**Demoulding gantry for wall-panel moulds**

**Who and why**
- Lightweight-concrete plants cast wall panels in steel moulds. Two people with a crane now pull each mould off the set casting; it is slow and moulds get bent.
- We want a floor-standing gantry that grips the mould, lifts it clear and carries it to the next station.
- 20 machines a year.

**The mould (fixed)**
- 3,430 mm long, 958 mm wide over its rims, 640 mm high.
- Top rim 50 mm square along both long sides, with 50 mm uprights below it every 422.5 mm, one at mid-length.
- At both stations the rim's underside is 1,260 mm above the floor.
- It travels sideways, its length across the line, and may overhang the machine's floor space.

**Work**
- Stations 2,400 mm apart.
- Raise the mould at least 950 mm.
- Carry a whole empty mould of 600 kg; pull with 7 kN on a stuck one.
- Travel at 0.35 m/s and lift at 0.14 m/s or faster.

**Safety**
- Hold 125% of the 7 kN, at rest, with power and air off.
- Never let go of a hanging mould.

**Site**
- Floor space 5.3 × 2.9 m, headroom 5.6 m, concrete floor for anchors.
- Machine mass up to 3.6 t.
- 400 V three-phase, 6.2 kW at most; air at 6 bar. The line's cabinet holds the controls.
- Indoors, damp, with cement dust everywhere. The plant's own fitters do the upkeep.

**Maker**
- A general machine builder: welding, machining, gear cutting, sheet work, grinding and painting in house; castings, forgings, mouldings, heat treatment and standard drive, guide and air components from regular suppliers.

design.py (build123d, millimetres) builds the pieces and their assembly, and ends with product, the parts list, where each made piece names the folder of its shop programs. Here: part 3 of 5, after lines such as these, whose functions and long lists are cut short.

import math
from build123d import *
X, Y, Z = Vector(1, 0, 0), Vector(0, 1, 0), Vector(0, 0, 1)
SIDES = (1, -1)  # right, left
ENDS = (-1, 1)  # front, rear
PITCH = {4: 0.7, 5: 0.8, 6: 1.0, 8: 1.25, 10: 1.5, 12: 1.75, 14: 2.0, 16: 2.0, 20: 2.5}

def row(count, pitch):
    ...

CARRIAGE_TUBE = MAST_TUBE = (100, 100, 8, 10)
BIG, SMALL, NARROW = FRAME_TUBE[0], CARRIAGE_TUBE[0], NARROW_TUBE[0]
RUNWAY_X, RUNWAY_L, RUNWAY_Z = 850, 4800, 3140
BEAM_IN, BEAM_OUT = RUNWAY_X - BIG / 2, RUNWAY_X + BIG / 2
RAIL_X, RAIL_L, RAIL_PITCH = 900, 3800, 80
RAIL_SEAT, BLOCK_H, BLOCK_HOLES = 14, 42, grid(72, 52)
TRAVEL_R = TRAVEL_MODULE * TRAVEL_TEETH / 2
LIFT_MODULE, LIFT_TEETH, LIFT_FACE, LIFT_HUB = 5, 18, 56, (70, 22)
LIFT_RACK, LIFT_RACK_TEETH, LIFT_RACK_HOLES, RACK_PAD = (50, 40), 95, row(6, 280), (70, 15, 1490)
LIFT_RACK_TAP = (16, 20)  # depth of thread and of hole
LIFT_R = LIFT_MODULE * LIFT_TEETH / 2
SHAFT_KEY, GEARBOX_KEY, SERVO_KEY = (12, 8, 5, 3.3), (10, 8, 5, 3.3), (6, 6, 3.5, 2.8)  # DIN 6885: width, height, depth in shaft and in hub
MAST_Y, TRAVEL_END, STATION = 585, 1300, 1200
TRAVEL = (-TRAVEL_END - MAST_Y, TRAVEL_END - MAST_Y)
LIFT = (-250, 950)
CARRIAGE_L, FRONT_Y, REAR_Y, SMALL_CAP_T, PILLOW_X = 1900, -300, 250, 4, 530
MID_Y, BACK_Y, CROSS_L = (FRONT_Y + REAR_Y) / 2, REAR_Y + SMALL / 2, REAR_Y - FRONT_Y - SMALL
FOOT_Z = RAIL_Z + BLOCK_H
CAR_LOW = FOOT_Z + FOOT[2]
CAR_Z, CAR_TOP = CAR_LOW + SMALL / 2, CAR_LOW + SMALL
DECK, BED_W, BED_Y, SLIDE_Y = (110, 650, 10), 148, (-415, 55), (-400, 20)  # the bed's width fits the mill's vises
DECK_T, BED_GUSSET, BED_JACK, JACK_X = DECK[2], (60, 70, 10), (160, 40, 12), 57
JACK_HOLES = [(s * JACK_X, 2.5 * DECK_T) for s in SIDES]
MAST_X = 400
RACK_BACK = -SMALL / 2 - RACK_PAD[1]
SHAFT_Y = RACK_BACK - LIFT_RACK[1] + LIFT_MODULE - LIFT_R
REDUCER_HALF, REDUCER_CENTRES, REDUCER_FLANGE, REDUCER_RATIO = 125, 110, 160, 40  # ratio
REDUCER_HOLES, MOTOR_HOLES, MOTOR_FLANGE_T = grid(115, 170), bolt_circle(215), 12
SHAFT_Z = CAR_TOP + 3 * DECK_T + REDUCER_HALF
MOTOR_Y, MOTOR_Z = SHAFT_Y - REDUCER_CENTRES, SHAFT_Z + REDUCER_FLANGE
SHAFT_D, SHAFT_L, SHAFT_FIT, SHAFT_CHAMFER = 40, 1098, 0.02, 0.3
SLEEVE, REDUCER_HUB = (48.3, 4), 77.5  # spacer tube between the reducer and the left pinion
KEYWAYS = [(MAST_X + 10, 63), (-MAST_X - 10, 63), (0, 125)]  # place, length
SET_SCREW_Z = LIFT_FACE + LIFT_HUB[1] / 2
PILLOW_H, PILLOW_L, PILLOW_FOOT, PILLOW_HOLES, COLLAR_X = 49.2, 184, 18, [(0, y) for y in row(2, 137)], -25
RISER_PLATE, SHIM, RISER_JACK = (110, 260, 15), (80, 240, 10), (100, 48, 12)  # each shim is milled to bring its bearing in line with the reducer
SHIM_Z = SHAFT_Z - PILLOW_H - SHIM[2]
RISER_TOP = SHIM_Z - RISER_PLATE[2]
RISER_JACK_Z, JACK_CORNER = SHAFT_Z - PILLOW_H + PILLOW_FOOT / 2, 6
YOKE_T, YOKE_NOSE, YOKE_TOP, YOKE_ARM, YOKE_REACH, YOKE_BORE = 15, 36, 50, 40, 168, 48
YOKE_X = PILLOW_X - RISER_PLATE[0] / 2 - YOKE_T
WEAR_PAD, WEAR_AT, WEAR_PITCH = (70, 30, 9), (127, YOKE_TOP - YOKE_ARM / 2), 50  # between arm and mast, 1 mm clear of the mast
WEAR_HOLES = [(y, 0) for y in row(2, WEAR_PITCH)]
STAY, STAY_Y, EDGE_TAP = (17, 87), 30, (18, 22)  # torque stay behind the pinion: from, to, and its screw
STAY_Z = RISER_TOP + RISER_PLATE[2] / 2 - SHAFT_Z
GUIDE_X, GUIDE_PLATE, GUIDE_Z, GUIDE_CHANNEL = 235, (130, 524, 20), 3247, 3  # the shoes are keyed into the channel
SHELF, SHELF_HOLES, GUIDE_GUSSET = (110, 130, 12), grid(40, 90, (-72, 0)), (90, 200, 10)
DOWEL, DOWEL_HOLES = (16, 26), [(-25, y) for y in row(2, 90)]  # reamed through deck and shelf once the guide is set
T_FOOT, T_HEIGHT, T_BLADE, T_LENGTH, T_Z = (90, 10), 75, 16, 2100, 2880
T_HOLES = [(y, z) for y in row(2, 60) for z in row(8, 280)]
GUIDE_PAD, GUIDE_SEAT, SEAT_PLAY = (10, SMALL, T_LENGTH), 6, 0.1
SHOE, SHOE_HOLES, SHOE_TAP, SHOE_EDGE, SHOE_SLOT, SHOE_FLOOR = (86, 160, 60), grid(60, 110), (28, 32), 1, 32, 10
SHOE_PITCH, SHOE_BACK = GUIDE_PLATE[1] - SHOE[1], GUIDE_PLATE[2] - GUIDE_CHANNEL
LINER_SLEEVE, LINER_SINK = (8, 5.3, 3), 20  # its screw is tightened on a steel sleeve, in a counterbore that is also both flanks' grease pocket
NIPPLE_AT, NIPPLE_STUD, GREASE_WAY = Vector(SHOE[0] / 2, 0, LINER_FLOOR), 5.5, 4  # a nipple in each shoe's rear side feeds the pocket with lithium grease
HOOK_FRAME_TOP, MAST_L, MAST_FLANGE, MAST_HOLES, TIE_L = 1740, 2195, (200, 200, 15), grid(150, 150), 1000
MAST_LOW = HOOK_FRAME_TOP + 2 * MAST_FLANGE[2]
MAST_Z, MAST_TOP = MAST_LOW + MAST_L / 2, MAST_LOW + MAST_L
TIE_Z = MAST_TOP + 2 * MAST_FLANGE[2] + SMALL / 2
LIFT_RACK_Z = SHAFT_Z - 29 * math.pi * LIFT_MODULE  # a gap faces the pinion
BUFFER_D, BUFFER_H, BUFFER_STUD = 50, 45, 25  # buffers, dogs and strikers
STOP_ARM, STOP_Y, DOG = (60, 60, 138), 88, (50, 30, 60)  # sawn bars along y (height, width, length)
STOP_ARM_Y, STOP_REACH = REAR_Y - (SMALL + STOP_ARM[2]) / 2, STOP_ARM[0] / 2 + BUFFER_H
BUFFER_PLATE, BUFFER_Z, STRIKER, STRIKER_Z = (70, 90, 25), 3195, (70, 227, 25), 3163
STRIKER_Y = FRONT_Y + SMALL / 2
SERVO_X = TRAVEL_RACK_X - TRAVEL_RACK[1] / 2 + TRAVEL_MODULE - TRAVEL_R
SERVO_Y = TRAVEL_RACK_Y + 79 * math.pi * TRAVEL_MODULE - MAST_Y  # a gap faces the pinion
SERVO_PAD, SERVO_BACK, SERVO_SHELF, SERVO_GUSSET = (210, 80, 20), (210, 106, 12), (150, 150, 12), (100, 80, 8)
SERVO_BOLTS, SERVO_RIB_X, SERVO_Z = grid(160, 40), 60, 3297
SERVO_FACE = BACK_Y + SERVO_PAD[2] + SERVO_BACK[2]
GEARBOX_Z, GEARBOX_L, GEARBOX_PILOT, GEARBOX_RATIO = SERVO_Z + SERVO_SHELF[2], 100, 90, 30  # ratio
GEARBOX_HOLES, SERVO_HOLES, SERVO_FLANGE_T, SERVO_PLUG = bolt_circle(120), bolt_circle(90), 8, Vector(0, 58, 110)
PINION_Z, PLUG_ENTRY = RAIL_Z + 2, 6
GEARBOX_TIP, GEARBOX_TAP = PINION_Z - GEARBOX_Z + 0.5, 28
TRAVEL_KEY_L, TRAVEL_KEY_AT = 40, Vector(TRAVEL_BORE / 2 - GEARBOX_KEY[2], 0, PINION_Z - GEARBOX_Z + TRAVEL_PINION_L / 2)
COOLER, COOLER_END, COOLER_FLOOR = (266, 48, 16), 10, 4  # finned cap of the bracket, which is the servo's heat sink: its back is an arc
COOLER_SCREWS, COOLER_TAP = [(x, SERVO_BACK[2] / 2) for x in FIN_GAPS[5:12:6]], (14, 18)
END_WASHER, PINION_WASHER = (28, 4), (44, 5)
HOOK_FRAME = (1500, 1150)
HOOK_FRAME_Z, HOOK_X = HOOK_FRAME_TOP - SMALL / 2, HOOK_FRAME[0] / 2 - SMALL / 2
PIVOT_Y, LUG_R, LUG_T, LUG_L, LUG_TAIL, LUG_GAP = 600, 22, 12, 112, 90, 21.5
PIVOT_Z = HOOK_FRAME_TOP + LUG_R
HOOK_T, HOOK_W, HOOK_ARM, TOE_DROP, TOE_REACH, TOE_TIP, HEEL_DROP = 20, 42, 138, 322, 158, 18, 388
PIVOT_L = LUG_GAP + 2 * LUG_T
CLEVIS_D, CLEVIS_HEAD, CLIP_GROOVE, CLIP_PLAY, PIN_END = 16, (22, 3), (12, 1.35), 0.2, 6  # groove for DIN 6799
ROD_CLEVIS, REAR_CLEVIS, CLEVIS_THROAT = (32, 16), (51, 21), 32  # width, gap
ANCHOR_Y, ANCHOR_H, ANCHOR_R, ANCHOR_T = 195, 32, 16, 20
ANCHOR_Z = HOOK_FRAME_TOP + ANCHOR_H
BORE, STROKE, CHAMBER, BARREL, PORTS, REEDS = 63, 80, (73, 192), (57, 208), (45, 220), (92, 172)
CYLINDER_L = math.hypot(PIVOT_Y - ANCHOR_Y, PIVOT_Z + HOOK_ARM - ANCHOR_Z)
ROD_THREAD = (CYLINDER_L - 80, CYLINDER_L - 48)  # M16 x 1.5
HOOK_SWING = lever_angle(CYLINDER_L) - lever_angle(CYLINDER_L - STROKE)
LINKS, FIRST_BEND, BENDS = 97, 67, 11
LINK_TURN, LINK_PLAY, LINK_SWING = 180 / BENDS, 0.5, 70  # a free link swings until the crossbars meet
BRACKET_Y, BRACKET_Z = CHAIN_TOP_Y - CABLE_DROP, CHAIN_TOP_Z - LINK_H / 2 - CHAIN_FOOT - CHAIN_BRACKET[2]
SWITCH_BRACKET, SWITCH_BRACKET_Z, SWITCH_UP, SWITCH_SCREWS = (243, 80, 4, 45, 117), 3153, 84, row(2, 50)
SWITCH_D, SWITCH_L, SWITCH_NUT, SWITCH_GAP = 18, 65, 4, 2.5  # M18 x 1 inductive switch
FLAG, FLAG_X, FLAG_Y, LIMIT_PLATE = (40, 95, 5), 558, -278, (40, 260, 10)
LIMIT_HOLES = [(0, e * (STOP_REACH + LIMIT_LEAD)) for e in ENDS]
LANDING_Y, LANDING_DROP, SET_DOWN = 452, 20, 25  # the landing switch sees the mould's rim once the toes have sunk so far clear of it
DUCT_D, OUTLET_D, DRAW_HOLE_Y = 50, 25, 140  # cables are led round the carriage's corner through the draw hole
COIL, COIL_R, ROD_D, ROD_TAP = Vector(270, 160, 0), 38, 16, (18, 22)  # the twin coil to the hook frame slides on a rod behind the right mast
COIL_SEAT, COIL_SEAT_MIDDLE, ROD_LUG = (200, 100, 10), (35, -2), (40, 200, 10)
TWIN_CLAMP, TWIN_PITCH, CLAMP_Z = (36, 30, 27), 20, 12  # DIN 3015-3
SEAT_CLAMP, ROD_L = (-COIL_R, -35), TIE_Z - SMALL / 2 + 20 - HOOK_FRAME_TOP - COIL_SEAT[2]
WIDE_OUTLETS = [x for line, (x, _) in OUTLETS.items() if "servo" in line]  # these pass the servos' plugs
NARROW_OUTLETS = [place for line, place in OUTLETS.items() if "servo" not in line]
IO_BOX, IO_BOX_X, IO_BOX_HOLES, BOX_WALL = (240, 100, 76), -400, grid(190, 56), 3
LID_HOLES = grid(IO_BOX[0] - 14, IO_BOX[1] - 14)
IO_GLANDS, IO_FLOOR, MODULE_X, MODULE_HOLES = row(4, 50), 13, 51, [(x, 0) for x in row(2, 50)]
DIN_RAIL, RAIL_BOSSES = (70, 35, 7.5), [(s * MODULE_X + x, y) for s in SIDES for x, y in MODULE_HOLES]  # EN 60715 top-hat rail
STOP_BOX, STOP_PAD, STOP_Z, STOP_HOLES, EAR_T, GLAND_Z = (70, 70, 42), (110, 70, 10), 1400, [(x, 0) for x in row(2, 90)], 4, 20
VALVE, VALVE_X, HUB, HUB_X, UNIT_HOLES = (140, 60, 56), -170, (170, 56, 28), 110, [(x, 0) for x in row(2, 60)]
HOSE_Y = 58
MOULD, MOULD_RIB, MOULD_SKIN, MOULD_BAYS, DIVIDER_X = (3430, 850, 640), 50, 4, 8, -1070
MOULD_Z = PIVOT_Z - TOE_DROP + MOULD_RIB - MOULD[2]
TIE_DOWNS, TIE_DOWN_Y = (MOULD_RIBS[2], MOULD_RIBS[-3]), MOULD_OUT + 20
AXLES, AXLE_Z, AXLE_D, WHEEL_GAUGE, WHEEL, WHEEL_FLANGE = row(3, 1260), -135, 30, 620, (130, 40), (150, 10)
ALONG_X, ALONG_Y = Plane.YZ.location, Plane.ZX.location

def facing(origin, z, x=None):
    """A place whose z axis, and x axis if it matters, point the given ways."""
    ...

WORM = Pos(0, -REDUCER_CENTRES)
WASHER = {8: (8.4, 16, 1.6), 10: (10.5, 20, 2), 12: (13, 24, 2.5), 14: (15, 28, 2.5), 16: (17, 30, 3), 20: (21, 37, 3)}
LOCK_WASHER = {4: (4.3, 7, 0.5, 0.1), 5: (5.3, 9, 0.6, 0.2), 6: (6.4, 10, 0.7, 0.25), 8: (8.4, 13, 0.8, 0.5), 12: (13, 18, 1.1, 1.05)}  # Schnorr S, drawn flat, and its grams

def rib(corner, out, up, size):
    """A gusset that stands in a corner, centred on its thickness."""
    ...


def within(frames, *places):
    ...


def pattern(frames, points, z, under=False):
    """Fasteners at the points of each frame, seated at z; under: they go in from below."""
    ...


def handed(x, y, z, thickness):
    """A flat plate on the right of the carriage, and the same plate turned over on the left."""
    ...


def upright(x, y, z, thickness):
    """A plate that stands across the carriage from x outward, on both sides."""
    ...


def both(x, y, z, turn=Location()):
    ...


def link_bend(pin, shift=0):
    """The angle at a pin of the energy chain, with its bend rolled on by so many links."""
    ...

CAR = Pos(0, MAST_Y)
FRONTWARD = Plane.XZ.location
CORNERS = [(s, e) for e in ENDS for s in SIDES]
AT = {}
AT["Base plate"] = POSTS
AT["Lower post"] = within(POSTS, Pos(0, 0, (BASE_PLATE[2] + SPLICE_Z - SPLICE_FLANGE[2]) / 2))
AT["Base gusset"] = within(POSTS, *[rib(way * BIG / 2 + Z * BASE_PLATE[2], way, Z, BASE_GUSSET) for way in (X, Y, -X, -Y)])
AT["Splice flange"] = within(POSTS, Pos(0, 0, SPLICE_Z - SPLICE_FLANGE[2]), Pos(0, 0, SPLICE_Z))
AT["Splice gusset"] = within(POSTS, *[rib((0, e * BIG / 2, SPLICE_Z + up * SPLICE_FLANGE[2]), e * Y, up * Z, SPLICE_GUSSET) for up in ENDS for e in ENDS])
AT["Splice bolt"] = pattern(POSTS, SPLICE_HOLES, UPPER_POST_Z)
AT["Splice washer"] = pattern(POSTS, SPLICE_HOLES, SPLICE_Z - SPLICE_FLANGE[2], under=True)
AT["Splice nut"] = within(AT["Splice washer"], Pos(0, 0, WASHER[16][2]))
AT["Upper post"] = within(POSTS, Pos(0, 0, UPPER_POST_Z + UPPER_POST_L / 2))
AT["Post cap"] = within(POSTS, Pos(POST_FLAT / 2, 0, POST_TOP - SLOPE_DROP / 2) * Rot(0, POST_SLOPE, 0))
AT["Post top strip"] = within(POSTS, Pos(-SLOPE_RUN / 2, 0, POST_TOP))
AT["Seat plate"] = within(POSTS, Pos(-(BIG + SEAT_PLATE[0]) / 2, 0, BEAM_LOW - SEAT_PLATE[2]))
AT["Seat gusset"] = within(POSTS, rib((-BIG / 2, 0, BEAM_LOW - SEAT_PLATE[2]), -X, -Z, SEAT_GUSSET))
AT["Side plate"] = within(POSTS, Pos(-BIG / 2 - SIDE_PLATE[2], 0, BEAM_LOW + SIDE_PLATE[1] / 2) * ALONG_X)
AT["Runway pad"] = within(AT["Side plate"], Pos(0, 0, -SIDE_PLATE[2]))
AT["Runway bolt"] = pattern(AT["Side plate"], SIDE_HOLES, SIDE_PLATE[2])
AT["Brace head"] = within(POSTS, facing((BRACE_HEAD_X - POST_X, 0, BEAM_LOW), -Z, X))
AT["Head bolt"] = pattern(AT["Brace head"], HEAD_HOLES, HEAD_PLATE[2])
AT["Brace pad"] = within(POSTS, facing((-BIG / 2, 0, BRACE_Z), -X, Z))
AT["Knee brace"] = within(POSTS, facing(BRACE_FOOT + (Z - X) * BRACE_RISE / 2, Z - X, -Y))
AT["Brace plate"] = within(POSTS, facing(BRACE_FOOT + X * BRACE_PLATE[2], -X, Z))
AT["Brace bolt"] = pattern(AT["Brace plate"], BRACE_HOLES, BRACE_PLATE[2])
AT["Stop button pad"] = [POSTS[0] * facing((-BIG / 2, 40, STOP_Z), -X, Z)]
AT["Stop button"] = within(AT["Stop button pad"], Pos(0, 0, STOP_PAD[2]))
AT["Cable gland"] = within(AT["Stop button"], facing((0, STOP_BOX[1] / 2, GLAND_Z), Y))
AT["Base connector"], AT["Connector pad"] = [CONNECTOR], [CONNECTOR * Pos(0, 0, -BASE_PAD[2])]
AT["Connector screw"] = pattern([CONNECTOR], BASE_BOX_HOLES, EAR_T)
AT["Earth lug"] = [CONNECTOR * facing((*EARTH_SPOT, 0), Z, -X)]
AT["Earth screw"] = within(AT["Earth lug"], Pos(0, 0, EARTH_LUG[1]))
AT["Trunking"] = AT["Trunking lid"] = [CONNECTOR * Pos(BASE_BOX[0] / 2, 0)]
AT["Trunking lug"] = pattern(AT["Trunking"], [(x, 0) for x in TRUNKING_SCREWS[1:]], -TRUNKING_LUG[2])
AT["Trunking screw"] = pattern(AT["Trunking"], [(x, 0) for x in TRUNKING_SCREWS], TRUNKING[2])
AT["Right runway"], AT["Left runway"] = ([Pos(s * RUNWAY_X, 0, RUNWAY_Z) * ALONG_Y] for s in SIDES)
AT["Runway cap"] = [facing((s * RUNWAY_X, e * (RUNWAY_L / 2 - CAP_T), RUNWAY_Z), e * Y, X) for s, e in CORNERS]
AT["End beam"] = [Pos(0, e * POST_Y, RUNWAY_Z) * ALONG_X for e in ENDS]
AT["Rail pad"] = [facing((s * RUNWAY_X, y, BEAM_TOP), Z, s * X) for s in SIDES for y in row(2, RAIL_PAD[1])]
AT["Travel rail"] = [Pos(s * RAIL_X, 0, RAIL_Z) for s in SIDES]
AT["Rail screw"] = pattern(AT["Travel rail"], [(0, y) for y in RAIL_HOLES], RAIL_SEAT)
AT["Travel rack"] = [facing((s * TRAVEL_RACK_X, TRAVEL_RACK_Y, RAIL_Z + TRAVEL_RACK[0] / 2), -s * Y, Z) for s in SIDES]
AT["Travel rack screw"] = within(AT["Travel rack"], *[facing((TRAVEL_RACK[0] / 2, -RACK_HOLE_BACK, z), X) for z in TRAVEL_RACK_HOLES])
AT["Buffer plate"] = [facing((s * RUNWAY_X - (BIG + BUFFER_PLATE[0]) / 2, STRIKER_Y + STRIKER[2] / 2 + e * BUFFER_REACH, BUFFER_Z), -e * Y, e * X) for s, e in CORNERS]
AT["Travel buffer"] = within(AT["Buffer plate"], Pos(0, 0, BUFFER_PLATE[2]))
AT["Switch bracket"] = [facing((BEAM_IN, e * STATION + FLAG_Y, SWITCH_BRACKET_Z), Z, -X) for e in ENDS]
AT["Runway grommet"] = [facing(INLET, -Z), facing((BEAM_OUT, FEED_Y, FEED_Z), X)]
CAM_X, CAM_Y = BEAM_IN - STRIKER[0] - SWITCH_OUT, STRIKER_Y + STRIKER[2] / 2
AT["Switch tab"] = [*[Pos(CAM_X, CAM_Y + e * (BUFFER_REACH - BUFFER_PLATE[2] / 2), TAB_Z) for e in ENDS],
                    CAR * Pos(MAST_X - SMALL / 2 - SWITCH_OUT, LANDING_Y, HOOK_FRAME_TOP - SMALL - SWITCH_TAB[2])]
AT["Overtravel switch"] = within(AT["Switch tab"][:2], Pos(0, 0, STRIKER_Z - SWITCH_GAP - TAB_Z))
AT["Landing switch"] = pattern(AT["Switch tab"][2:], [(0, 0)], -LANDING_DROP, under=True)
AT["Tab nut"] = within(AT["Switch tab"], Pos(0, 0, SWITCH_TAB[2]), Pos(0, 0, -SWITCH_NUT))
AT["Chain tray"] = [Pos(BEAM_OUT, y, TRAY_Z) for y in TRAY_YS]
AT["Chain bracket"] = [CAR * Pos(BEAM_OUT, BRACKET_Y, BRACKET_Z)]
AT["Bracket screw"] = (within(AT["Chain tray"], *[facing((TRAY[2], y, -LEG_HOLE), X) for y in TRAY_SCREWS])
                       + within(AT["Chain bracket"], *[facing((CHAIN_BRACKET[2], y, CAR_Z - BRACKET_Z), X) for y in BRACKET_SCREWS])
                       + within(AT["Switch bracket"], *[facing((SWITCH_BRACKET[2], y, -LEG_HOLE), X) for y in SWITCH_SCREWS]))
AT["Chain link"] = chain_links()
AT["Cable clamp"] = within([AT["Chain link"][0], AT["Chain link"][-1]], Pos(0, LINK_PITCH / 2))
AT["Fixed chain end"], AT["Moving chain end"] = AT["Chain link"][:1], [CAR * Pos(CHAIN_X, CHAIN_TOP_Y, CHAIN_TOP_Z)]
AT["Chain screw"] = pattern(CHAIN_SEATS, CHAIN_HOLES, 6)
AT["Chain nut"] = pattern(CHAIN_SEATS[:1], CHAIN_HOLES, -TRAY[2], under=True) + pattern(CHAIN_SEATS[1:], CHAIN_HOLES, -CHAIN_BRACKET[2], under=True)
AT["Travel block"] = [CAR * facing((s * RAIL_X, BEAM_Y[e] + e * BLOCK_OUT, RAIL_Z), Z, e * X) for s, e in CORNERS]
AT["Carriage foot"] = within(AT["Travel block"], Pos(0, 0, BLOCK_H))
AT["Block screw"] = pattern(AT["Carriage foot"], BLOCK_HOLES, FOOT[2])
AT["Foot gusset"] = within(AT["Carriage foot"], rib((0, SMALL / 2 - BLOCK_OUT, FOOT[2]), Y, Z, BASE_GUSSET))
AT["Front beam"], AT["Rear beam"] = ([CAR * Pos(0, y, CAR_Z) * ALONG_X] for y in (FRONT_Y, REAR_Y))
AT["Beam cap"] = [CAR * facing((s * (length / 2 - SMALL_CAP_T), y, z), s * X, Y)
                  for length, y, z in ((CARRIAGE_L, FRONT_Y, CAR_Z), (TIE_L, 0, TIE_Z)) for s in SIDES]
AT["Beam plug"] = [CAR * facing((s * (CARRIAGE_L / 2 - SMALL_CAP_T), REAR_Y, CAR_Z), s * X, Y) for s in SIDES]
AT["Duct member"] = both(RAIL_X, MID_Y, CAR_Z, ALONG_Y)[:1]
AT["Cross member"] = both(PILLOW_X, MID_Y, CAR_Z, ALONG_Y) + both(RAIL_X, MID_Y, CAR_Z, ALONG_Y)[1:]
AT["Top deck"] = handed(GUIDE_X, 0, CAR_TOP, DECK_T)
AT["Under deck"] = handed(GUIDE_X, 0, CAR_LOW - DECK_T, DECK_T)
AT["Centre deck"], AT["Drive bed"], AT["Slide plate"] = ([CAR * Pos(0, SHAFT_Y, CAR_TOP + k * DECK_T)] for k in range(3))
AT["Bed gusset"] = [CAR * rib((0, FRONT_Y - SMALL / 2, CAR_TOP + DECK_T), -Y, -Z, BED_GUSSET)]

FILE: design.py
AT["Bed jack plate"] = [CAR * Pos(0, BED_Y[0], CAR_TOP) * FRONTWARD]
AT["Bed jack screw"] = both(JACK_X, SLIDE_Y[0] - 40, CAR_TOP + 2.5 * DECK_T, FRONTWARD)
AT["Riser"] = both(PILLOW_X, SHAFT_Y, (CAR_TOP + RISER_TOP) / 2)
AT["Riser plate"], AT["Left riser plate"] = ([place] for place in both(PILLOW_X, SHAFT_Y, RISER_TOP))
AT["Pillow shim"] = both(PILLOW_X, SHAFT_Y, SHIM_Z)
AT["Riser jack plate"] = both(PILLOW_X, SHAFT_Y - RISER_PLATE[1] / 2, RISER_TOP, FRONTWARD)
AT["Riser jack screw"] = both(PILLOW_X, SHAFT_Y - PILLOW_L / 2 - 50, RISER_JACK_Z, FRONTWARD)  # headless, flush with its plate
AT["Jack nut"] = both(JACK_X, BED_Y[0] - BED_JACK[2], CAR_TOP + 2.5 * DECK_T, FRONTWARD)
AT["Riser jack nut"] = pattern(AT["Riser jack plate"], [(0, RISER_JACK_Z - RISER_TOP)], 0, under=True)  # behind the plate
AT["Striker"] = [CAR * Pos(s * RUNWAY_X - BIG / 2, STRIKER_Y + STRIKER[2], STRIKER_Z) * FRONTWARD for s in SIDES]
AT["Limit cam"] = [CAR * Pos(CAM_X, CAM_Y, STRIKER_Z)]
AT["Switch flag"] = [CAR * Pos(FLAG_X, FLAG_Y, CAR_LOW - FLAG[1] / 2) * ALONG_X]
AT["Stop arm"] = both(MAST_X, STOP_ARM_Y, CAR_Z, ALONG_Y)
AT["Lift buffer"] = within(both(MAST_X, STOP_Y, CAR_Z), *[facing(way * STOP_ARM[0] / 2, way) for way in (Z, -Z)])
AT["Limit plate"] = [CAR * Pos(STOP_ARM[1] / 2 - MAST_X, STOP_Y, CAR_Z) * ALONG_X]
SWITCH_SEATS = within(AT["Switch bracket"], facing((SWITCH_BRACKET[0], 0, SWITCH_UP), -X))
LIMIT_SEATS = pattern(AT["Limit plate"], LIMIT_HOLES, LIMIT_PLATE[2], under=True)
AT["Proximity switch"] = (within(SWITCH_SEATS, Pos(0, 0, FLAG_X - SWITCH_GAP - BEAM_IN + SWITCH_BRACKET[0]))
                          + within(LIMIT_SEATS, Pos(0, 0, LIMIT_PLATE[2] + (STOP_ARM[1] - DOG[1]) / 2 - SWITCH_GAP)))
AT["Switch nut"] = (within(SWITCH_SEATS, Pos(0, 0, SWITCH_BRACKET[2])) + within(LIMIT_SEATS, Pos(0, 0, LIMIT_PLATE[2]))
                    + within(SWITCH_SEATS + LIMIT_SEATS, Pos(0, 0, -SWITCH_NUT)))

AT["Guide plate"] = [CAR * facing((s * GUIDE_X, 0, GUIDE_Z), s * X, Y) for s in SIDES]
AT["Upper shelf"] = handed(GUIDE_X, 0, CAR_TOP - SHELF[2], SHELF[2])
AT["Lower shelf"] = handed(GUIDE_X, 0, CAR_LOW - DECK_T - SHELF[2], SHELF[2])
AT["Guide gusset"] = [CAR * rib((s * GUIDE_X, 0, CAR_LOW - DECK_T - SHELF[2]), -s * X, -Z, GUIDE_GUSSET) for s in SIDES]
DECK_SPOTS = [(s * (GUIDE_X + x), y) for s in SIDES for x, y in SHELF_HOLES]
AT["Shelf washer"] = pattern([CAR], DECK_SPOTS, CAR_TOP + DECK_T) + pattern([CAR], DECK_SPOTS, CAR_LOW - DECK_T - SHELF[2], under=True)
AT["Shelf screw"] = within(AT["Shelf washer"], Pos(0, 0, WASHER[10][2]))
AT["Guide dowel"] = within([CAR * Pos(s * (GUIDE_X + x), y) for s in SIDES for x, y in DOWEL_HOLES],
                           Pos(0, 0, CAR_TOP - DOWEL[1] / 2), facing((0, 0, CAR_LOW - DECK_T + DOWEL[1] / 2), -Z))
AT["Guide shoe"] = AT["Shoe liner"] = pattern(AT["Guide plate"], [(0, z) for z in row(2, SHOE_PITCH)], SHOE_BACK)
AT["Liner sleeve"] = within(AT["Guide shoe"], Pos(0, 0, SHOE_FLOOR))
AT["Liner screw"] = within(AT["Liner sleeve"], Pos(0, 0, LINER_SLEEVE[2]))
AT["Grease nipple"] = within(AT["Guide shoe"], facing(NIPPLE_AT, X))
AT["Shoe screw"] = pattern(AT["Guide shoe"], SHOE_HOLES, -SHOE_BACK, under=True)

SHAFT = CAR * Pos(0, SHAFT_Y, SHAFT_Z)
OUTWARD = [SHAFT * facing((0, 0, 0), s * X, Y) for s in SIDES]  # along the shaft, with x toward its keys
MOTOR = [CAR * Pos(0, MOTOR_Y, MOTOR_Z)]
KEY_FLOOR = SHAFT_D / 2 - SHAFT_KEY[2]
AT["Reducer housing"], AT["Worm"] = [SHAFT], [SHAFT * WORM]
AT["Reducer cover"] = AT["Wheel bearing"] = AT["Wheel seal"] = OUTWARD
AT["Worm bearing"] = within(AT["Worm"], Location(), Rot(180, 0, 0))
AT["Cross shaft"] = AT["Worm wheel"] = OUTWARD[:1]
AT["Shaft sleeve"] = within(OUTWARD[1:], Pos(0, 0, REDUCER_HUB))
AT["Reducer washer"] = pattern(AT["Centre deck"], REDUCER_HOLES, 0, under=True)
AT["Reducer bolt"] = within(AT["Reducer washer"], Pos(0, 0, WASHER[12][2]))
AT["Motor frame"] = AT["Motor stator"] = AT["Motor rotor"] = AT["Motor brake"] = AT["Motor encoder"] = AT["Motor cowl"] = MOTOR
AT["Motor bearing"] = within(MOTOR, Pos(0, 0, 4), Pos(0, 0, 197))
AT["Motor screw"] = pattern(MOTOR, MOTOR_HOLES, MOTOR_FLANGE_T)
AT["Pinion key"] = [SHAFT * facing((x, KEY_FLOOR, 0), Y, X) for x, _ in KEYWAYS[:2]]
AT["Reducer key"] = [SHAFT * facing((0, KEY_FLOOR, 0), Y, X)]
AT["Lift pinion"] = within(OUTWARD, Pos(0, 0, MAST_X - LIFT_FACE / 2))
AT["Pinion set screw"] = within(AT["Lift pinion"], facing((KEY_FLOOR + SHAFT_KEY[1] + 12, 0, SET_SCREW_Z), X))
AT["Pillow block"] = AT["Pillow insert"] = [SHAFT * facing((s * PILLOW_X, 0, 0), Z, s * X) for s in SIDES]
AT["Collar set screw"] = within(AT["Pillow insert"], Pos(COLLAR_X, 0, (SHAFT_D - SHAFT_FIT) / 2 + 8))
AT["Pillow washer"] = pattern(AT["Pillow block"], PILLOW_HOLES, PILLOW_FOOT - PILLOW_H)
AT["Pillow bolt"] = within(AT["Pillow washer"], Pos(0, 0, WASHER[14][2]))
AT["Yoke"] = AT["Yoke bush"] = upright(YOKE_X, SHAFT_Y, SHAFT_Z, YOKE_T)
AT["Yoke washer"] = [SHAFT * facing((s * YOKE_X, STAY_Y, STAY_Z), -s * X) for s in SIDES]
AT["Yoke screw"] = within(AT["Yoke washer"], Pos(0, 0, WASHER[8][2]))
AT["Wear pad"] = [SHAFT * facing((s * YOKE_X, *WEAR_AT), -s * X, Y) for s in SIDES]
AT["Wear pad screw"] = pattern(AT["Wear pad"], WEAR_HOLES, -YOKE_T, under=True)

AT["Servo pad"] = both(SERVO_X, BACK_Y + SERVO_PAD[2], CAR_Z, FRONTWARD)
AT["Servo back"] = both(SERVO_X, SERVO_FACE, CAR_Z, FRONTWARD)
AT["Servo shelf"] = both(SERVO_X, SERVO_Y, SERVO_Z)
AT["Servo cooler"] = both(SERVO_X, SERVO_FACE - SERVO_BACK[2], SERVO_Z + SERVO_BACK[1])
AT["Cooler screw"] = pattern(AT["Servo cooler"], COOLER_SCREWS, COOLER_FLOOR)
AT["Servo gusset"] = within(both(SERVO_X, SERVO_FACE, GEARBOX_Z), *[rib((s * SERVO_RIB_X, 0, 0), Y, Z, SERVO_GUSSET) for s in SIDES])
AT["Servo bracket washer"] = pattern(AT["Servo back"], SERVO_BOLTS, 0, under=True)
AT["Servo bracket bolt"] = within(AT["Servo bracket washer"], Pos(0, 0, WASHER[12][2]))
AT["Gearbox case"] = AT["Gearbox input"] = both(SERVO_X, SERVO_Y, GEARBOX_Z)
AT["Gearbox output"] = [CAR * facing((s * SERVO_X, SERVO_Y, GEARBOX_Z), Z, s * X) for s in SIDES]
AT["Gearbox screw"] = pattern(AT["Servo shelf"], GEARBOX_HOLES, 0, under=True)
AT["Servo case"] = AT["Servo stator"] = AT["Servo rotor"] = AT["Servo brake"] = AT["Servo encoder"] = both(SERVO_X, SERVO_Y, GEARBOX_Z + GEARBOX_L)
AT["Servo screw"] = pattern(AT["Servo case"], SERVO_HOLES, SERVO_FLANGE_T)
AT["Travel key"] = within(AT["Gearbox output"], facing(TRAVEL_KEY_AT, X, Z))
AT["Travel pinion"] = within(AT["Gearbox output"], Pos(0, 0, PINION_Z - GEARBOX_Z))
AT["Pinion washer"] = pattern(AT["Travel pinion"], [(0, 0)], 0, under=True)
AT["Pinion screw"] = within(AT["Pinion washer"], Pos(0, 0, PINION_WASHER[1]))

AT["IO box"] = [CAR * facing((IO_BOX_X, BACK_Y, CAR_Z), Y, X)]
AT["IO module"], AT["Terminal strip"] = (within(AT["IO box"], Pos(s * MODULE_X, 0, IO_FLOOR)) for s in SIDES)
AT["Mounting rail"] = AT["IO module"] + AT["Terminal strip"]
AT["Module screw"] = pattern(AT["Mounting rail"], MODULE_HOLES, 1)
AT["IO lid"] = within(AT["IO box"], Pos(0, 0, IO_BOX[2]))
AT["Lid screw"] = pattern(AT["IO lid"], LID_HOLES, BOX_WALL)
AT["Duct grommet"] = [CAR * facing((x, y, CAR_Z), way) for x, y, way in (
    (BEAM_OUT, BRACKET_Y, X), (BEAM_OUT - SMALL, DRAW_HOLE_Y, -X), *[(x, BACK_Y, Y) for x in WIDE_OUTLETS],
    (RAIL_X, BACK_Y - SMALL + CARRIAGE_TUBE[2], Y))]
AT["Outlet grommet"] = [CAR * facing((x, BACK_Y, CAR_Z + z), Y) for x, z in NARROW_OUTLETS]

AT["Right mast"], AT["Left mast"] = ([place] for place in both(MAST_X, 0, MAST_Z))
AT["Mast seat"] = both(MAST_X, 0, HOOK_FRAME_TOP)
AT["Mast foot"] = both(MAST_X, 0, MAST_LOW - MAST_FLANGE[2])
AT["Mast head"] = both(MAST_X, 0, MAST_TOP)
AT["Tie flange"] = both(MAST_X, 0, MAST_TOP + MAST_FLANGE[2])
AT["Mast bolt"] = pattern(AT["Tie flange"] + AT["Mast foot"], MAST_HOLES, MAST_FLANGE[2])

AT["Mast nut"] = pattern(AT["Mast head"] + AT["Mast seat"], MAST_HOLES, 0, under=True)
AT["Tie beam"] = [CAR * Pos(0, 0, TIE_Z) * ALONG_X]
AT["Rack pad"] = both(MAST_X, RACK_BACK + RACK_PAD[1] / 2, LIFT_RACK_Z)
AT["Lift rack"] = both(MAST_X, RACK_BACK - LIFT_RACK[1] / 2, LIFT_RACK_Z, Rot(0, 0, 180))
AT["Lift rack screw"] = [CAR * facing((s * MAST_X, MAST_TUBE[2] - SMALL / 2, LIFT_RACK_Z + z), Y) for s in SIDES for z in LIFT_RACK_HOLES]
AT["Guide pad"] = [CAR * facing((s * (MAST_X - SMALL / 2), 0, T_Z), Z, -s * X) for s in SIDES]
AT["Guide rail"] = within(AT["Guide pad"], Pos(GUIDE_SEAT, 0))
AT["Guide rail screw"] = within(AT["Guide rail"], *[facing((T_FOOT[1], y, z), X) for y, z in T_HOLES])
AT["Stop dog"] = within(both(MAST_X, (SMALL + DOG[2]) / 2, CAR_Z), *[Pos(0, 0, up * (STOP_REACH + DOG[0] / 2) - end) * ALONG_Y for up, end in zip(SIDES, LIFT)])

AT["Frame rail"] = [CAR * Pos(0, e * (HOOK_FRAME[1] - NARROW) / 2, HOOK_FRAME_Z) * ALONG_X for e in ENDS]
AT["Frame side"] = both(HOOK_X, 0, HOOK_FRAME_Z, ALONG_Y)
AT["Frame bearer"] = both(MAST_X, 0, HOOK_FRAME_Z, ALONG_Y)
AT["Frame spine"] = [CAR * Pos(0, 0, HOOK_FRAME_Z) * ALONG_X]
AT["Frame strut"] = both((HOOK_X + MAST_X) / 2, 0, HOOK_FRAME_Z, ALONG_X)
AT["Hose grommet"] = within(both(MAST_X, HOSE_Y, HOOK_FRAME_Z), *[facing((s * SMALL / 2, 0, 0), s * X) for s in SIDES])
AT["Coil seat"], AT["Rod lug"] = ([CAR * Pos(COIL + Z * z)] for z in (HOOK_FRAME_TOP, TIE_Z - SMALL / 2 - ROD_LUG[2]))
AT["Coil rod"] = within(AT["Coil seat"], Pos(0, 0, COIL_SEAT[2]))
AT["Rod screw"] = pattern(AT["Coil seat"], [(0, 0)], 0, under=True)
AT["Twin clamp"] = pattern([CAR], [(COIL.X + COIL_R, REAR_Y)], CAR_LOW, under=True) + pattern(AT["Coil seat"], [SEAT_CLAMP], COIL_SEAT[2])
AT["Clamp screw"] = within(AT["Twin clamp"], Pos(0, 0, TWIN_CLAMP[2]))
AT["Valve set"], AT["Sensor hub"] = ([CAR * facing((x, NARROW / 2, HOOK_FRAME_Z), Y, X)] for x in (VALVE_X, HUB_X))
AT["Unit screw"] = (pattern(AT["Valve set"] + AT["Sensor hub"], UNIT_HOLES, EAR_T) + pattern(AT["IO box"], IO_BOX_HOLES, BOX_WALL)
                    + pattern(AT["Stop button"], STOP_HOLES, EAR_T))
PIVOTS = [CAR * facing((s * HOOK_X, e * PIVOT_Y, PIVOT_Z), e * X, e * Y) for s, e in CORNERS]  # +x outward, +y up
ANCHORS = within(PIVOTS, Pos(ANCHOR_Y - PIVOT_Y, ANCHOR_Z - PIVOT_Z))
EYES = within(PIVOTS, Pos(0, HOOK_ARM))
AT["Hook lug"] = within(PIVOTS, Pos(0, 0, LUG_GAP / 2), Pos(0, 0, -PIVOT_L / 2))
AT["Lug spacer"] = within(PIVOTS, Pos(-LUG_L, 0, -LUG_GAP / 2))
AT["Lug bolt"] = [facing(p.position - p.x_axis.direction * LUG_L + X * PIVOT_L / 2, X) for p in PIVOTS]
AT["Lug nut"] = pattern(AT["Lug bolt"], [(0, 0)], -PIVOT_L, under=True)
AT["Hook"] = AT["Hook bush"] = within(PIVOTS, Pos(0, 0, -HOOK_T / 2))
AT["Pivot pin"] = [facing(p.position + X * PIVOT_L / 2, -X) for p in PIVOTS]
AT["End washer"] = within(AT["Pivot pin"], Pos(0, 0, PIVOT_L))
AT["End screw"] = within(AT["End washer"], Pos(0, 0, END_WASHER[1]))
AT["Cylinder anchor"] = within(ANCHORS, Pos(0, 0, -ANCHOR_T / 2))
CYLINDERS = [facing(a.position, eye.position - a.position, -s * X) for a, eye, (s, _) in zip(ANCHORS, EYES, CORNERS)]
AT["Cylinder barrel"] = AT["Cylinder tube"] = AT["Cylinder rod"] = AT["Rod clevis"] = CYLINDERS
AT["Reed switch"] = within(CYLINDERS, *[Pos(0, 0, z) for z in REEDS])
AT["Anchor pin"] = [facing(p.position + X * REAR_CLEVIS[0] / 2, -X, -Z) for p in ANCHORS]
AT["Clevis pin"] = [facing(p.position + X * ROD_CLEVIS[0] / 2, -X, -Z) for p in EYES]
AT["Pin clip"] = within(AT["Anchor pin"], Pos(0, 0, REAR_CLEVIS[0] + CLIP_PLAY)) + within(AT["Clevis pin"], Pos(0, 0, ROD_CLEVIS[0] + CLIP_PLAY))

LOCKED = {"Trunking": 6, "Connector": 6, "Earth": 8, "Bracket": 8, "Pinion": 12, "End": 6, "Cooler": 5, "Lid": 4, "Unit": 5}  # short screws stand on a lock washer
for kind, d in LOCKED.items():
    AT[f"{kind} lock washer"] = AT[f"{kind} screw"]
    AT[f"{kind} screw"] = within(AT[f"{kind} lock washer"], Pos(0, 0, LOCK_WASHER[d][2]))

MOULD_FLOOR = CAR * Pos(0, 0, MOULD_Z)
AT["Mould base"] = [MOULD_FLOOR]
AT["Mould wheel"] = [MOULD_FLOOR * facing((x, e * WHEEL_GAUGE / 2, AXLE_Z), e * Y) for e in ENDS for x in AXLES]
AT["Mould side"] = [MOULD_FLOOR * facing((0, e * MOULD[1] / 2, 0), e * Y, -e * X) for e in ENDS]
AT["Mould end"] = [MOULD_FLOOR * facing((s * (MOULD[0] / 2 - MOULD_RIB - MOULD_SKIN), 0, 0), s * X, s * Y) for s in SIDES]
AT["Mould divider"] = [MOULD_FLOOR * Pos(DIVIDER_X, 0) * ALONG_X]
AT["Tie down"] = [MOULD_FLOOR * facing((x, e * TIE_DOWN_Y, 0), Z, e * X) for e in ENDS for x in TIE_DOWNS]


def placed(name, piece):
    return [place * piece for place in AT[name]]


def one(name, number=1):
    return f"{name}-{number}"


def some(name, *numbers):
    return [one(name, number) for number in numbers]


def every(*names):
    return [one(name, k + 1) for name in names for k in range(len(AT[name]))]


def place_of(copy):
    name, _, number = copy.rpartition("-")
    return AT[name][int(number) - 1]


def share(k, of, *names):
    """The copies that belong to the k-th of so many like groups, counted from 1."""
    return [copy for name in names for copy in every(name)[(k - 1) * len(AT[name]) // of:k * len(AT[name]) // of]]


# ---------------------------------------------------------------- pieces

POST_PAINT, BEAM_PAINT, PAD_PAINT, CARRIAGE_PAINT = "#626186 paint", "#908c88 paint", "#96738f paint", "#668a88 paint"
MAST_PAINT, FRAME_PAINT, SPINE_PAINT, DECK_PAINT = "#765b52 paint", "#424042 paint", "#707f63 paint", "#929508 paint"
S235, BLACK, BRACKET_PAINT = "mild steel S235", "blackened steel", "#3d3c2a paint"
MADE = [  # material, finish, pieces
    (S235, POST_PAINT, ["Base plate", "Lower post", "Base gusset", "Splice flange", "Splice gusset", "Upper post", "Post cap", "Post top strip",
                        "Seat plate", "Seat gusset", "Side plate", "Brace pad", "Stop button pad", "Connector pad", "Trunking lug", "Chain tray",
                        "Switch bracket"]),
    (S235, BEAM_PAINT, ["Right runway", "Left runway", "Runway cap", "End beam", "Buffer plate", "Switch tab"]),
    (S235, PAD_PAINT, ["Runway pad", "Rail pad"]),
    (S235, CARRIAGE_PAINT, ["Knee brace", "Brace plate", "Brace head", "Front beam", "Rear beam", "Cross member", "Duct member", "Beam cap", "Carriage foot",
                            "Foot gusset", "Under deck", "Drive bed", "Bed gusset", "Bed jack plate", "Riser", "Riser plate", "Left riser plate",
                            "Riser jack plate", "Striker", "Switch flag", "Stop arm", "Limit plate", "Servo pad", "Chain bracket", "Tie beam", "Tie flange",
                            "Limit cam", "Rod lug"]),
    (S235, DECK_PAINT, ["Top deck", "Centre deck", "Pillow shim"]),
    (S235, "#569959 paint", ["Slide plate"]),
    (S235, "#5f566e paint", ["Yoke"]),
    (S235, MAST_PAINT, ["Right mast", "Left mast", "Mast foot", "Mast head", "Rack pad", "Stop dog", "Guide plate", "Upper shelf", "Lower shelf",
                        "Guide gusset", "Guide pad"]),
    (S235, BRACKET_PAINT, ["Servo back", "Servo shelf", "Servo gusset"]),
    ("aluminium 6061-T6", BRACKET_PAINT, ["Servo cooler"]),
    (S235, FRAME_PAINT, ["Frame rail", "Frame side", "Frame bearer", "Mast seat", "Hook lug", "Cylinder anchor", "Coil seat"]),
    (S235, SPINE_PAINT, ["Frame spine", "Frame strut"]),
    ("structural steel S355", FRAME_PAINT, ["Hook"]),
    (S235, "#0fa39c paint", ["Shaft sleeve"]),
    ("steel C45", "steel", ["Coil rod"]),
    ("steel C45", BLACK, ["Lug spacer", "End washer", "Pinion washer"]),
    ("alloy steel 42CrMo4", BLACK, ["Travel pinion", "Lift pinion", "Pivot pin", "Clevis pin", "Anchor pin"]),
    ("alloy steel 42CrMo4", "#0fa39c paint", ["Cross shaft"]),
    ("phosphor bronze", "bronze", ["Hook bush", "Yoke bush", "Wear pad"]),
    ("aluminium 6061-T6", "#866466 paint", ["Guide shoe"]),
    ("acetal (POM)", "black plastic", ["Shoe liner"]),
]
SAME_SHAPE = {"Foot gusset": "Base gusset", **dict.fromkeys(("Mast foot", "Mast head", "Mast seat", "Tie flange"), "Mast flange")}

# Screws are 8.8 or better; those in tapped steel are set with medium-strength thread locker, and the short ones stand on lock washers
STANDARD = {
    "Splice bolt": "ISO4017 M16x65", "Splice washer": "ISO7089 M16", "Splice nut": "ISO4032 M16", "Runway bolt": "ISO4017 M20x45",
    "Brace bolt": "ISO4017 M12x25", "Head bolt": "ISO4017 M10x20", "Rail screw": "ISO4762 M8x25", "Travel rack screw": "ISO4762 M6x35",
    "Connector screw": "ISO4762 M6x16", "Bracket screw": "ISO4762 M8x16", "Chain screw": "ISO4762 M6x20", "Chain nut": "ISO7040 M6",
    "Block screw": "ISO4762 M10x35", "Bed jack screw": "ISO4017 M8x40", "Riser jack screw": "ISO4026 M10x50", "Jack nut": "ISO4032 M8",
    "Riser jack nut": "ISO4035 M10", "Shelf screw": "ISO4762 M10x25", "Shoe screw": "ISO4762 M10x40", "Reducer washer": "ISO7089 M12",
    "Reducer bolt": "ISO4017 M12x50", "Motor screw": "ISO4762 M12x30", "Pinion set screw": "ISO4026 M8x12", "Collar set screw": "ISO4026 M8x8",
    "Pillow washer": "ISO7089 M14", "Pillow bolt": "ISO4017 M14x45", "Yoke washer": "ISO7089 M8", "Yoke screw": "ISO4762 M8x30",
    "Servo bracket washer": "ISO7089 M12", "Servo bracket bolt": "ISO4017 M12x30", "Gearbox screw": "ISO4762 M8x25", "Servo screw": "ISO4762 M5x20",
    "Cooler screw": "ISO4762 M5x16", "Lid screw": "ISO4762 M4x12", "Mast bolt": "ISO4017 M16x55", "Lift rack screw": "ISO4762 M10x35",
    "Guide rail screw": "ISO4762 M8x25", "Unit screw": "ISO4762 M5x12", "Lug bolt": "ISO4017 M12x65", "Lug nut": "ISO7040 M12",
    "End screw": "ISO4762 M6x16", "Pin clip": "DIN6799 12", "Module screw": "ISO4762 M4x8", "Mast nut": "ISO7040 M16", "Shelf washer": "ISO7089 M10",
    "Earth screw": "ISO4017 M8x12", "Guide dowel": "ISO2338 16x26", "Liner screw": "ISO7380 M5x12", "Wear pad screw": "ISO7380 M6x22",
    "Pinion screw": "ISO4762 M12x25", "Rod screw": "ISO4762 M8x25", "Clamp screw": "ISO4762 M6x35", "Trunking screw": "ISO4762 M6x12",
}


def threads(d, points, z0, z1, male=False, pitch=None):
    return [{"male": male, "d": d, "pitch": pitch or PITCH[d], "from": [*point, z0], "to": [*point, z1]} for point in points]


CENTRE = [(0, 0)]
THREADS = {
    "Travel block": threads(10, BLOCK_HOLES, BLOCK_H, 22),
    "Travel buffer": threads(10, CENTRE, 0, -BUFFER_STUD, male=True),
    "Lift buffer": threads(10, CENTRE, 0, -BUFFER_STUD, male=True),
    "Grease nipple": threads(6, CENTRE, 0, -NIPPLE_STUD, male=True),
    "Pillow insert": threads(8, [(COLLAR_X, 0)], 26.5, 19.5),
    "Reducer housing": threads(12, REDUCER_HOLES, -REDUCER_HALF, 22 - REDUCER_HALF)
    + threads(12, [(x, y - REDUCER_CENTRES) for x, y in MOTOR_HOLES], REDUCER_FLANGE, REDUCER_FLANGE - 16),
    "Gearbox case": threads(8, GEARBOX_HOLES, 0, 16) + threads(5, SERVO_HOLES, GEARBOX_L, GEARBOX_L - 15),
    "Gearbox output": threads(12, CENTRE, GEARBOX_TIP, GEARBOX_TIP + GEARBOX_TAP),
    "Cylinder rod": threads(16, CENTRE, *ROD_THREAD, male=True, pitch=1.5),
    "Rod clevis": threads(16, CENTRE, CYLINDER_L - 64, CYLINDER_L - CLEVIS_THROAT, pitch=1.5),
    **dict.fromkeys(("Proximity switch", "Overtravel switch", "Landing switch"), threads(SWITCH_D, CENTRE, 0, 10 - SWITCH_L, male=True, pitch=1)),
    **dict.fromkeys(("Switch nut", "Tab nut"), threads(SWITCH_D, CENTRE, 0, SWITCH_NUT, pitch=1)),
    "IO box": threads(4, LID_HOLES, IO_BOX[2], IO_BOX[2] - 12) + threads(4, RAIL_BOSSES, IO_FLOOR, BOX_WALL),
    "Lift rack": [{"male": False, "d": 10, "pitch": PITCH[10], "from": [0, -LIFT_RACK[1] / 2, z], "to": [0, LIFT_RACK_TAP[0] - LIFT_RACK[1] / 2, z]}
                  for z in LIFT_RACK_HOLES],
    "Bed jack plate": threads(8, JACK_HOLES, BED_JACK[2], 0),
}

STEEL, ALU, PA, RUBBER = "steel C45", "aluminium 6061-T6", "PA6-GF30", "rubber NBR"
UNITS = {  # what is bought: its pieces, with material, finish and grams; one of several materials has its main one
    "linear guide rail HGR30 x 3800": [("Travel rail", STEEL, "#4d6662 paint", 17000)],
    "linear guide block HGW30CC with scrapers": [("Travel block", STEEL, "#55536e paint", 1090)],
    "lift guide rail ISO 7465 T90/B x 2100, drilled": [("Guide rail", S235, "#7a7c5f paint", 28500)],
    "rubber buffer 50 x 45 with M10 stud": [("Travel buffer", RUBBER, "black rubber", 145), ("Lift buffer", RUBBER, "black rubber", 145)],
    "pillow block bearing UCP208, greased for life": [("Pillow block", "cast iron", "#748a66 paint", 1550), ("Pillow insert", STEEL, BLACK, 400)],
    "toothed rack module 2.5, 25 x 25 x 2992, C45, drilled": [("Travel rack", STEEL, "steel", 12900)],
    "toothed rack module 5, 50 x 40 x 1492, tempered 42CrMo4, tapped M10 from the back": [("Lift rack", "alloy steel 42CrMo4", "steel", 20000)],
    "steel spacer sleeve 8 x 5.3 x 3": [("Liner sleeve", S235, "zinc steel", 0.7)],
    "grease nipple DIN 71412 A M6": [("Grease nipple", STEEL, "zinc steel", 2.5)],
    "parallel key DIN 6885 A 10 x 8 x 40": [("Travel key", STEEL, "steel", 24)],
    "parallel key DIN 6885 A 12 x 8 x 63": [("Pinion key", STEEL, "steel", 45)],
    "parallel key DIN 6885 A 12 x 8 x 125": [("Reducer key", STEEL, "steel", 92)],
    "worm reducer NMRV110 40:1, bore 40, 700 N m": [
        ("Reducer housing", "cast iron", "#0d4fa3 paint", 23000), ("Reducer cover", ALU, "#16335c paint", 1000),
        ("Wheel bearing", STEEL, "steel", 420), ("Wheel seal", RUBBER, "black rubber", 40), ("Worm bearing", STEEL, "steel", 280),
        ("Worm wheel", "phosphor bronze", "bronze", 9000), ("Worm", STEEL, "steel", 3000)],
    "brake motor 400 V 3 kW 1420 rpm IEC 100 B5, brake 30 N m, with encoder": [
        ("Motor frame", ALU, "#474543 paint", 8000), ("Motor stator", "copper", "copper", 13500), ("Motor rotor", STEEL, "steel", 8500),
        ("Motor bearing", STEEL, "steel", 200), ("Motor brake", STEEL, BLACK, 4200), ("Motor encoder", ALU, "black plastic", 150),
        ("Motor cowl", S235, "#77746f paint", 1300)],
    "planetary gearbox size 100, 30:1, 150 N m, peak 270": [
        ("Gearbox case", STEEL, "#7d625c paint", 3300), ("Gearbox output", STEEL, "steel", 1600), ("Gearbox input", STEEL, "steel", 350)],
    "AC servo motor 80 frame 230 V 1.1 kW 3000 rpm, with brake and absolute encoder": [
        ("Servo case", ALU, "#7d5d78 paint", 950), ("Servo stator", "copper", "copper", 1800), ("Servo rotor", STEEL, "steel", 1200),
        ("Servo brake", STEEL, BLACK, 550), ("Servo encoder", PA, "black plastic", 50)],
    "pneumatic tie-rod cylinder 63 x 80 with rod-side end lock for 2140 N, clevises, flow controls, pilot-operated check valve and reed switches": [
        ("Cylinder barrel", ALU, "#1f4a3e paint", 1500), ("Cylinder tube", ALU, "aluminium", 220), ("Reed switch", PA, "black plastic", 10),
        ("Cylinder rod", STEEL, "chrome", 800), ("Rod clevis", STEEL, "#443d58 paint", 340)],
    "energy chain 25 x 64 inside, pitch 46": [
        ("Chain link", PA, "black plastic", 42), ("Fixed chain end", PA, "black plastic", 70), ("Moving chain end", PA, "black plastic", 70),
        ("Cable clamp", RUBBER, "black rubber", 25)],
    "inductive proximity switch M18 x 1, 24 V": [("Proximity switch", "brass C360", "brass", 60)],
    "inductive safety switch M18 x 1, 24 V, opens when covered": [("Overtravel switch", "brass C360", "brass", 60)],
    "optical switch M18 x 1 with background suppression, 24 V 0.2 A": [("Landing switch", "brass C360", "brass", 60)],
    "lock nut M18 x 1": [("Switch nut", "brass C360", "brass", 8), ("Tab nut", "brass C360", "brass", 8)],
    "terminal enclosure 240 x 100 x 80 IP65": [("IO box", ALU, CARRIAGE_PAINT, 650), ("IO lid", ALU, CARRIAGE_PAINT, 190)],
    "remote I/O module 24 V 3 W, 16 inputs, 4 outputs": [("IO module", PA, "grey plastic", 160)],
    "terminal strip, two decks, 20 ways": [("Terminal strip", PA, "grey plastic", 110)],
    "DIN rail TS35 x 70": [("Mounting rail", S235, "zinc steel", 24)],
    "heavy-duty connector housing 500 V 16 A IP65 with five sockets and air coupling": [("Base connector", ALU, POST_PAINT, 1600)],
    "steel cable trunking 60 x 60 with clip-on lid": [("Trunking", S235, POST_PAINT, 3000), ("Trunking lid", S235, POST_PAINT, 1350)],
    "twin tube clamp DIN 3015-3, 2 x 10": [("Twin clamp", "PP", "black plastic", 40)],
    "ribbed insert for square tube 100 x 8": [("Beam plug", "HDPE", "#668a88 plastic", 50)],
    "earth ring terminal 10 mm2 for M8": [("Earth lug", "copper", "zinc steel", 8)],
    "emergency stop button in its box, two NC contacts 24 V": [("Stop button", PA, "#c0281e plastic", 220), ("Cable gland", PA, "black plastic", 5)],
    "valve manifold 24 V 7 W: 3/2 dump valve, 5/2 hook valve, pressure switch": [("Valve set", ALU, "aluminium", 1200)],
    "sensor distributor, 16 x M8, 24 V": [("Sensor hub", PA, "black plastic", 260)],
    "rubber grommet 50 for 10 mm wall": [("Runway grommet", RUBBER, "black rubber", 9)],
    "rubber grommet 50 for 8 mm wall": [("Duct grommet", RUBBER, "black rubber", 8)],
    "rubber grommet 25 for 8 mm wall": [("Outlet grommet", RUBBER, "black rubber", 4)],
    "rubber grommet 50 for 5 mm wall": [("Hose grommet", RUBBER, "black rubber", 7)],
}
PROPS = [("Mould side", "#6b5543 paint", 135000), ("Mould end", "#506b44 paint", 36000), ("Mould divider", "#3c7869 paint", 25000),
         ("Mould base", "#696449 paint", 183000), ("Mould wheel", "#2e2d24 paint", 4500), ("Tie down", CARRIAGE_PAINT, 600)]

PIECES = {name: {"folder": SAME_SHAPE.get(name, name).lower().replace(" ", "_"), "material": material, "finish": finish}
          for material, finish, names in MADE for name in names}
PIECES |= {name: {"bought": standard} for name, standard in STANDARD.items()}
PIECES |= {name: {"bought": unit, "material": material, "finish": finish, "grams": grams}
           for unit, parts in UNITS.items() for name, material, finish, grams in parts}
PIECES |= {f"{kind} lock washer": {"bought": f"ribbed lock washer Schnorr S {d}", "material": "spring steel", "finish": BLACK, "grams": LOCK_WASHER[d][3]}
           for kind, d in LOCKED.items()}
PIECES |= {name: {"bought": "wall-panel mould 850", "prop": True, "material": S235, "finish": finish, "grams": grams} for name, finish, grams in PROPS}
for name, cut in THREADS.items():
    PIECES[name]["threads"] = cut

# ---------------------------------------------------------------- bodies and joints

HANDS = {1: "right", 2: "left"}
FOUR = (1, 2, 3, 4)
CHAIN_PINS = range(45, 87)  # every link hinges, but only the pins that the bend can reach are joints
MOULD_COPIES = every(*[name for name, _, _ in PROPS])


def link_body(link):
    return "frame" if link < CHAIN_PINS[0] else f"chain {min(link, CHAIN_PINS[-1])}"

BODIES = {
    "frame": every("Base plate"),
    "carriage": every("Travel block", "Carriage foot", "Block screw", "Foot gusset", "Front beam", "Rear beam", "Duct member", "Cross member",
                      "Top deck", "Under deck", "Centre deck", "Drive bed", "Slide plate", "Bed gusset", "Bed jack plate", "Bed jack screw", "Riser",
                      "Riser plate", "Left riser plate", "Pillow shim", "Riser jack plate", "Riser jack screw", "Riser jack nut", "Jack nut",
                      "Striker", "Switch flag", "Stop arm",
                      "Lift buffer", "Limit plate", "Guide plate", "Upper shelf", "Lower shelf", "Guide gusset", "Shelf screw", "Guide shoe",
                      "Shoe screw", "Reducer housing", "Reducer cover", "Wheel bearing", "Wheel seal", "Worm bearing", "Reducer washer",
                      "Reducer bolt", "Motor frame", "Motor stator", "Motor brake", "Motor encoder", "Motor cowl", "Motor bearing", "Motor screw",
                      "Pillow block", "Pillow washer", "Pillow bolt", "Yoke", "Yoke bush", "Yoke washer", "Yoke screw", "Wear pad",
                      "Wear pad screw", "Guide dowel", "Shoe liner", "Liner sleeve", "Liner screw", "Grease nipple", "Limit cam", "Beam plug",
                      "Shelf washer", "Module screw", "Servo pad", "Servo back", "Servo shelf", "Servo gusset", "Servo bracket washer",
                      "Servo bracket bolt", "Gearbox case", "Gearbox screw", "Servo case", "Servo stator", "Servo brake", "Servo encoder",
                      "Servo screw", "Servo cooler", "Cooler lock washer", "Cooler screw",
                      "IO box", "Mounting rail", "IO module", "Terminal strip", "IO lid", "Lid lock washer", "Lid screw", "Duct grommet",
                      "Outlet grommet", "Chain bracket", "Moving chain end")
    + some("Beam cap", 1, 2) + share(1, 2, "Twin clamp", "Clamp screw") + some("Unit screw", 5, 6, 7, 8) + some("Bracket screw", 11, 12)
    + some("Bracket lock washer", 11, 12) + some("Unit lock washer", 5, 6, 7, 8)
    + share(2, 2, "Chain screw", "Chain nut", "Proximity switch") + some("Switch nut", 3, 4, 7, 8),
    "masts": every("Right mast", "Left mast", "Mast seat", "Mast foot", "Mast head", "Tie flange", "Mast bolt", "Tie beam", "Rack pad", "Lift rack",
                   "Lift rack screw", "Guide rail", "Guide rail screw", "Stop dog", "Frame rail", "Frame side", "Frame bearer", "Frame spine",
                   "Frame strut", "Hose grommet", "Valve set", "Sensor hub", "Hook lug", "Lug spacer", "Lug bolt", "Lug nut", "Pivot pin",
                   "Cylinder anchor", "Mast nut", "End washer", "End lock washer", "End screw", "Guide pad",
                   "Landing switch", "Coil seat", "Coil rod", "Rod lug", "Rod screw")
    + some("Beam cap", 3, 4) + some("Unit lock washer", *FOUR) + some("Unit screw", *FOUR)
    + share(2, 2, "Twin clamp", "Clamp screw") + share(3, 3, "Switch tab", "Tab nut"),
    "cross shaft": every("Cross shaft", "Shaft sleeve", "Worm wheel", "Pinion key", "Reducer key", "Lift pinion", "Pinion set screw", "Pillow insert",
                         "Collar set screw"),
    "lift rotor": every("Motor rotor", "Worm"),
    "mould": MOULD_COPIES,
}
for k, hand in HANDS.items():
    BODIES[f"{hand} pinion"] = [one(name, k) for name in ("Gearbox output", "Travel key", "Travel pinion", "Pinion washer", "Pinion lock washer", "Pinion screw")]
    BODIES[f"{hand} servo rotor"] = share(k, 2, "Servo rotor", "Gearbox input")
for k in FOUR:
    BODIES[f"hook {k}"] = share(k, 4, "Hook", "Hook bush")
    BODIES[f"cylinder {k}"] = share(k, 4, "Cylinder barrel", "Cylinder tube", "Reed switch", "Anchor pin") + some("Pin clip", k)
    BODIES[f"rod {k}"] = share(k, 4, "Cylinder rod", "Rod clevis", "Clevis pin") + some("Pin clip", k + 4)
for link in range(CHAIN_PINS[0], LINKS):
    BODIES.setdefault(link_body(link), []).append(one("Chain link", link + 1))
BODIES[link_body(LINKS)].append("Cable clamp-2")


def hinge(name, on, place, axis, **more):
    return {"name": name, "type": "hinge", "on": on, "moves": name, "at": place.position, "axis": axis, **more}


HOOKS_OPEN = {f"hook {k}": HOOK_SWING for k in FOUR}
JOINTS = [
    {"name": "travel", "type": "slide", "on": "frame", "moves": "carriage", "at": [0, MAST_Y, FOOT_Z], "axis": Y, "range": TRAVEL},
    {"name": "lift", "type": "slide", "on": "carriage", "moves": "masts", "at": [0, MAST_Y, GUIDE_Z], "axis": Z, "range": LIFT},
    *[hinge(f"hook {k}", "masts", pivot, pivot.z_axis.direction, range=[0, HOOK_SWING]) for k, pivot in zip(FOUR, PIVOTS)],
    *[hinge(f"cylinder {k}", "masts", place, X, range=[-4, 4]) for k, place in zip(FOUR, CYLINDERS)],
    *[{"name": f"rod {k}", "type": "slide", "on": f"cylinder {k}", "moves": f"rod {k}", "at": place.position, "axis": place.z_axis.direction,
       "range": [-STROKE, 0]} for k, place in zip(FOUR, CYLINDERS)],
    hinge("cross shaft", "carriage", SHAFT, X),
    hinge("lift rotor", "carriage", MOTOR[0], Z),
    *[hinge(f"{hand} {part}", "carriage", AT[piece][k - 1], Z) for k, hand in HANDS.items()
      for part, piece in (("pinion", "Travel pinion"), ("servo rotor", "Servo rotor"))],
    # The mould only lies in the hooks, and is set down on a conveyor that isn't drawn
    {"name": "mould", "type": "slide", "on": "masts", "moves": "mould", "at": MOULD_FLOOR.position, "axis": Z, "range": [-700, SET_DOWN],
     "loose": True, "after": HOOKS_OPEN},
    *[hinge(link_body(pin), link_body(pin - 1), AT["Chain link"][pin], X, limp=True,
            range=[-LINK_PLAY - link_bend(pin), LINK_SWING - link_bend(pin)]) for pin in CHAIN_PINS],
]
LOOPS = [*[{"between": [f"rod {k}", f"hook {k}"], "at": eye.position, "axis": X} for k, eye in zip(FOUR, EYES)],
         {"between": [link_body(LINKS), "carriage"], "at": AT["Moving chain end"][0].position, "axis": X}]
COUPLES = [
    # The left pinion and rack mesh in the same way on the same shaft
    {"follows": "cross shaft", "drive": "lift", "ratio": math.degrees(1 / LIFT_R), "between": ["Lift pinion-1", "Lift rack-1"]},
    {"follows": "lift rotor", "drive": "cross shaft", "ratio": REDUCER_RATIO, "between": ["Worm-1", "Worm wheel-1"], "unit": True},
]
for (k, hand), s in zip(HANDS.items(), SIDES):
    COUPLES += [{"follows": f"{hand} pinion", "drive": "travel", "ratio": -s * math.degrees(1 / TRAVEL_R),
                 "between": [one("Travel pinion", k), one("Travel rack", k)]},
                {"follows": f"{hand} servo rotor", "drive": f"{hand} pinion", "ratio": GEARBOX_RATIO,
                 "between": share(k, 2, "Gearbox input", "Gearbox output"), "unit": True}]
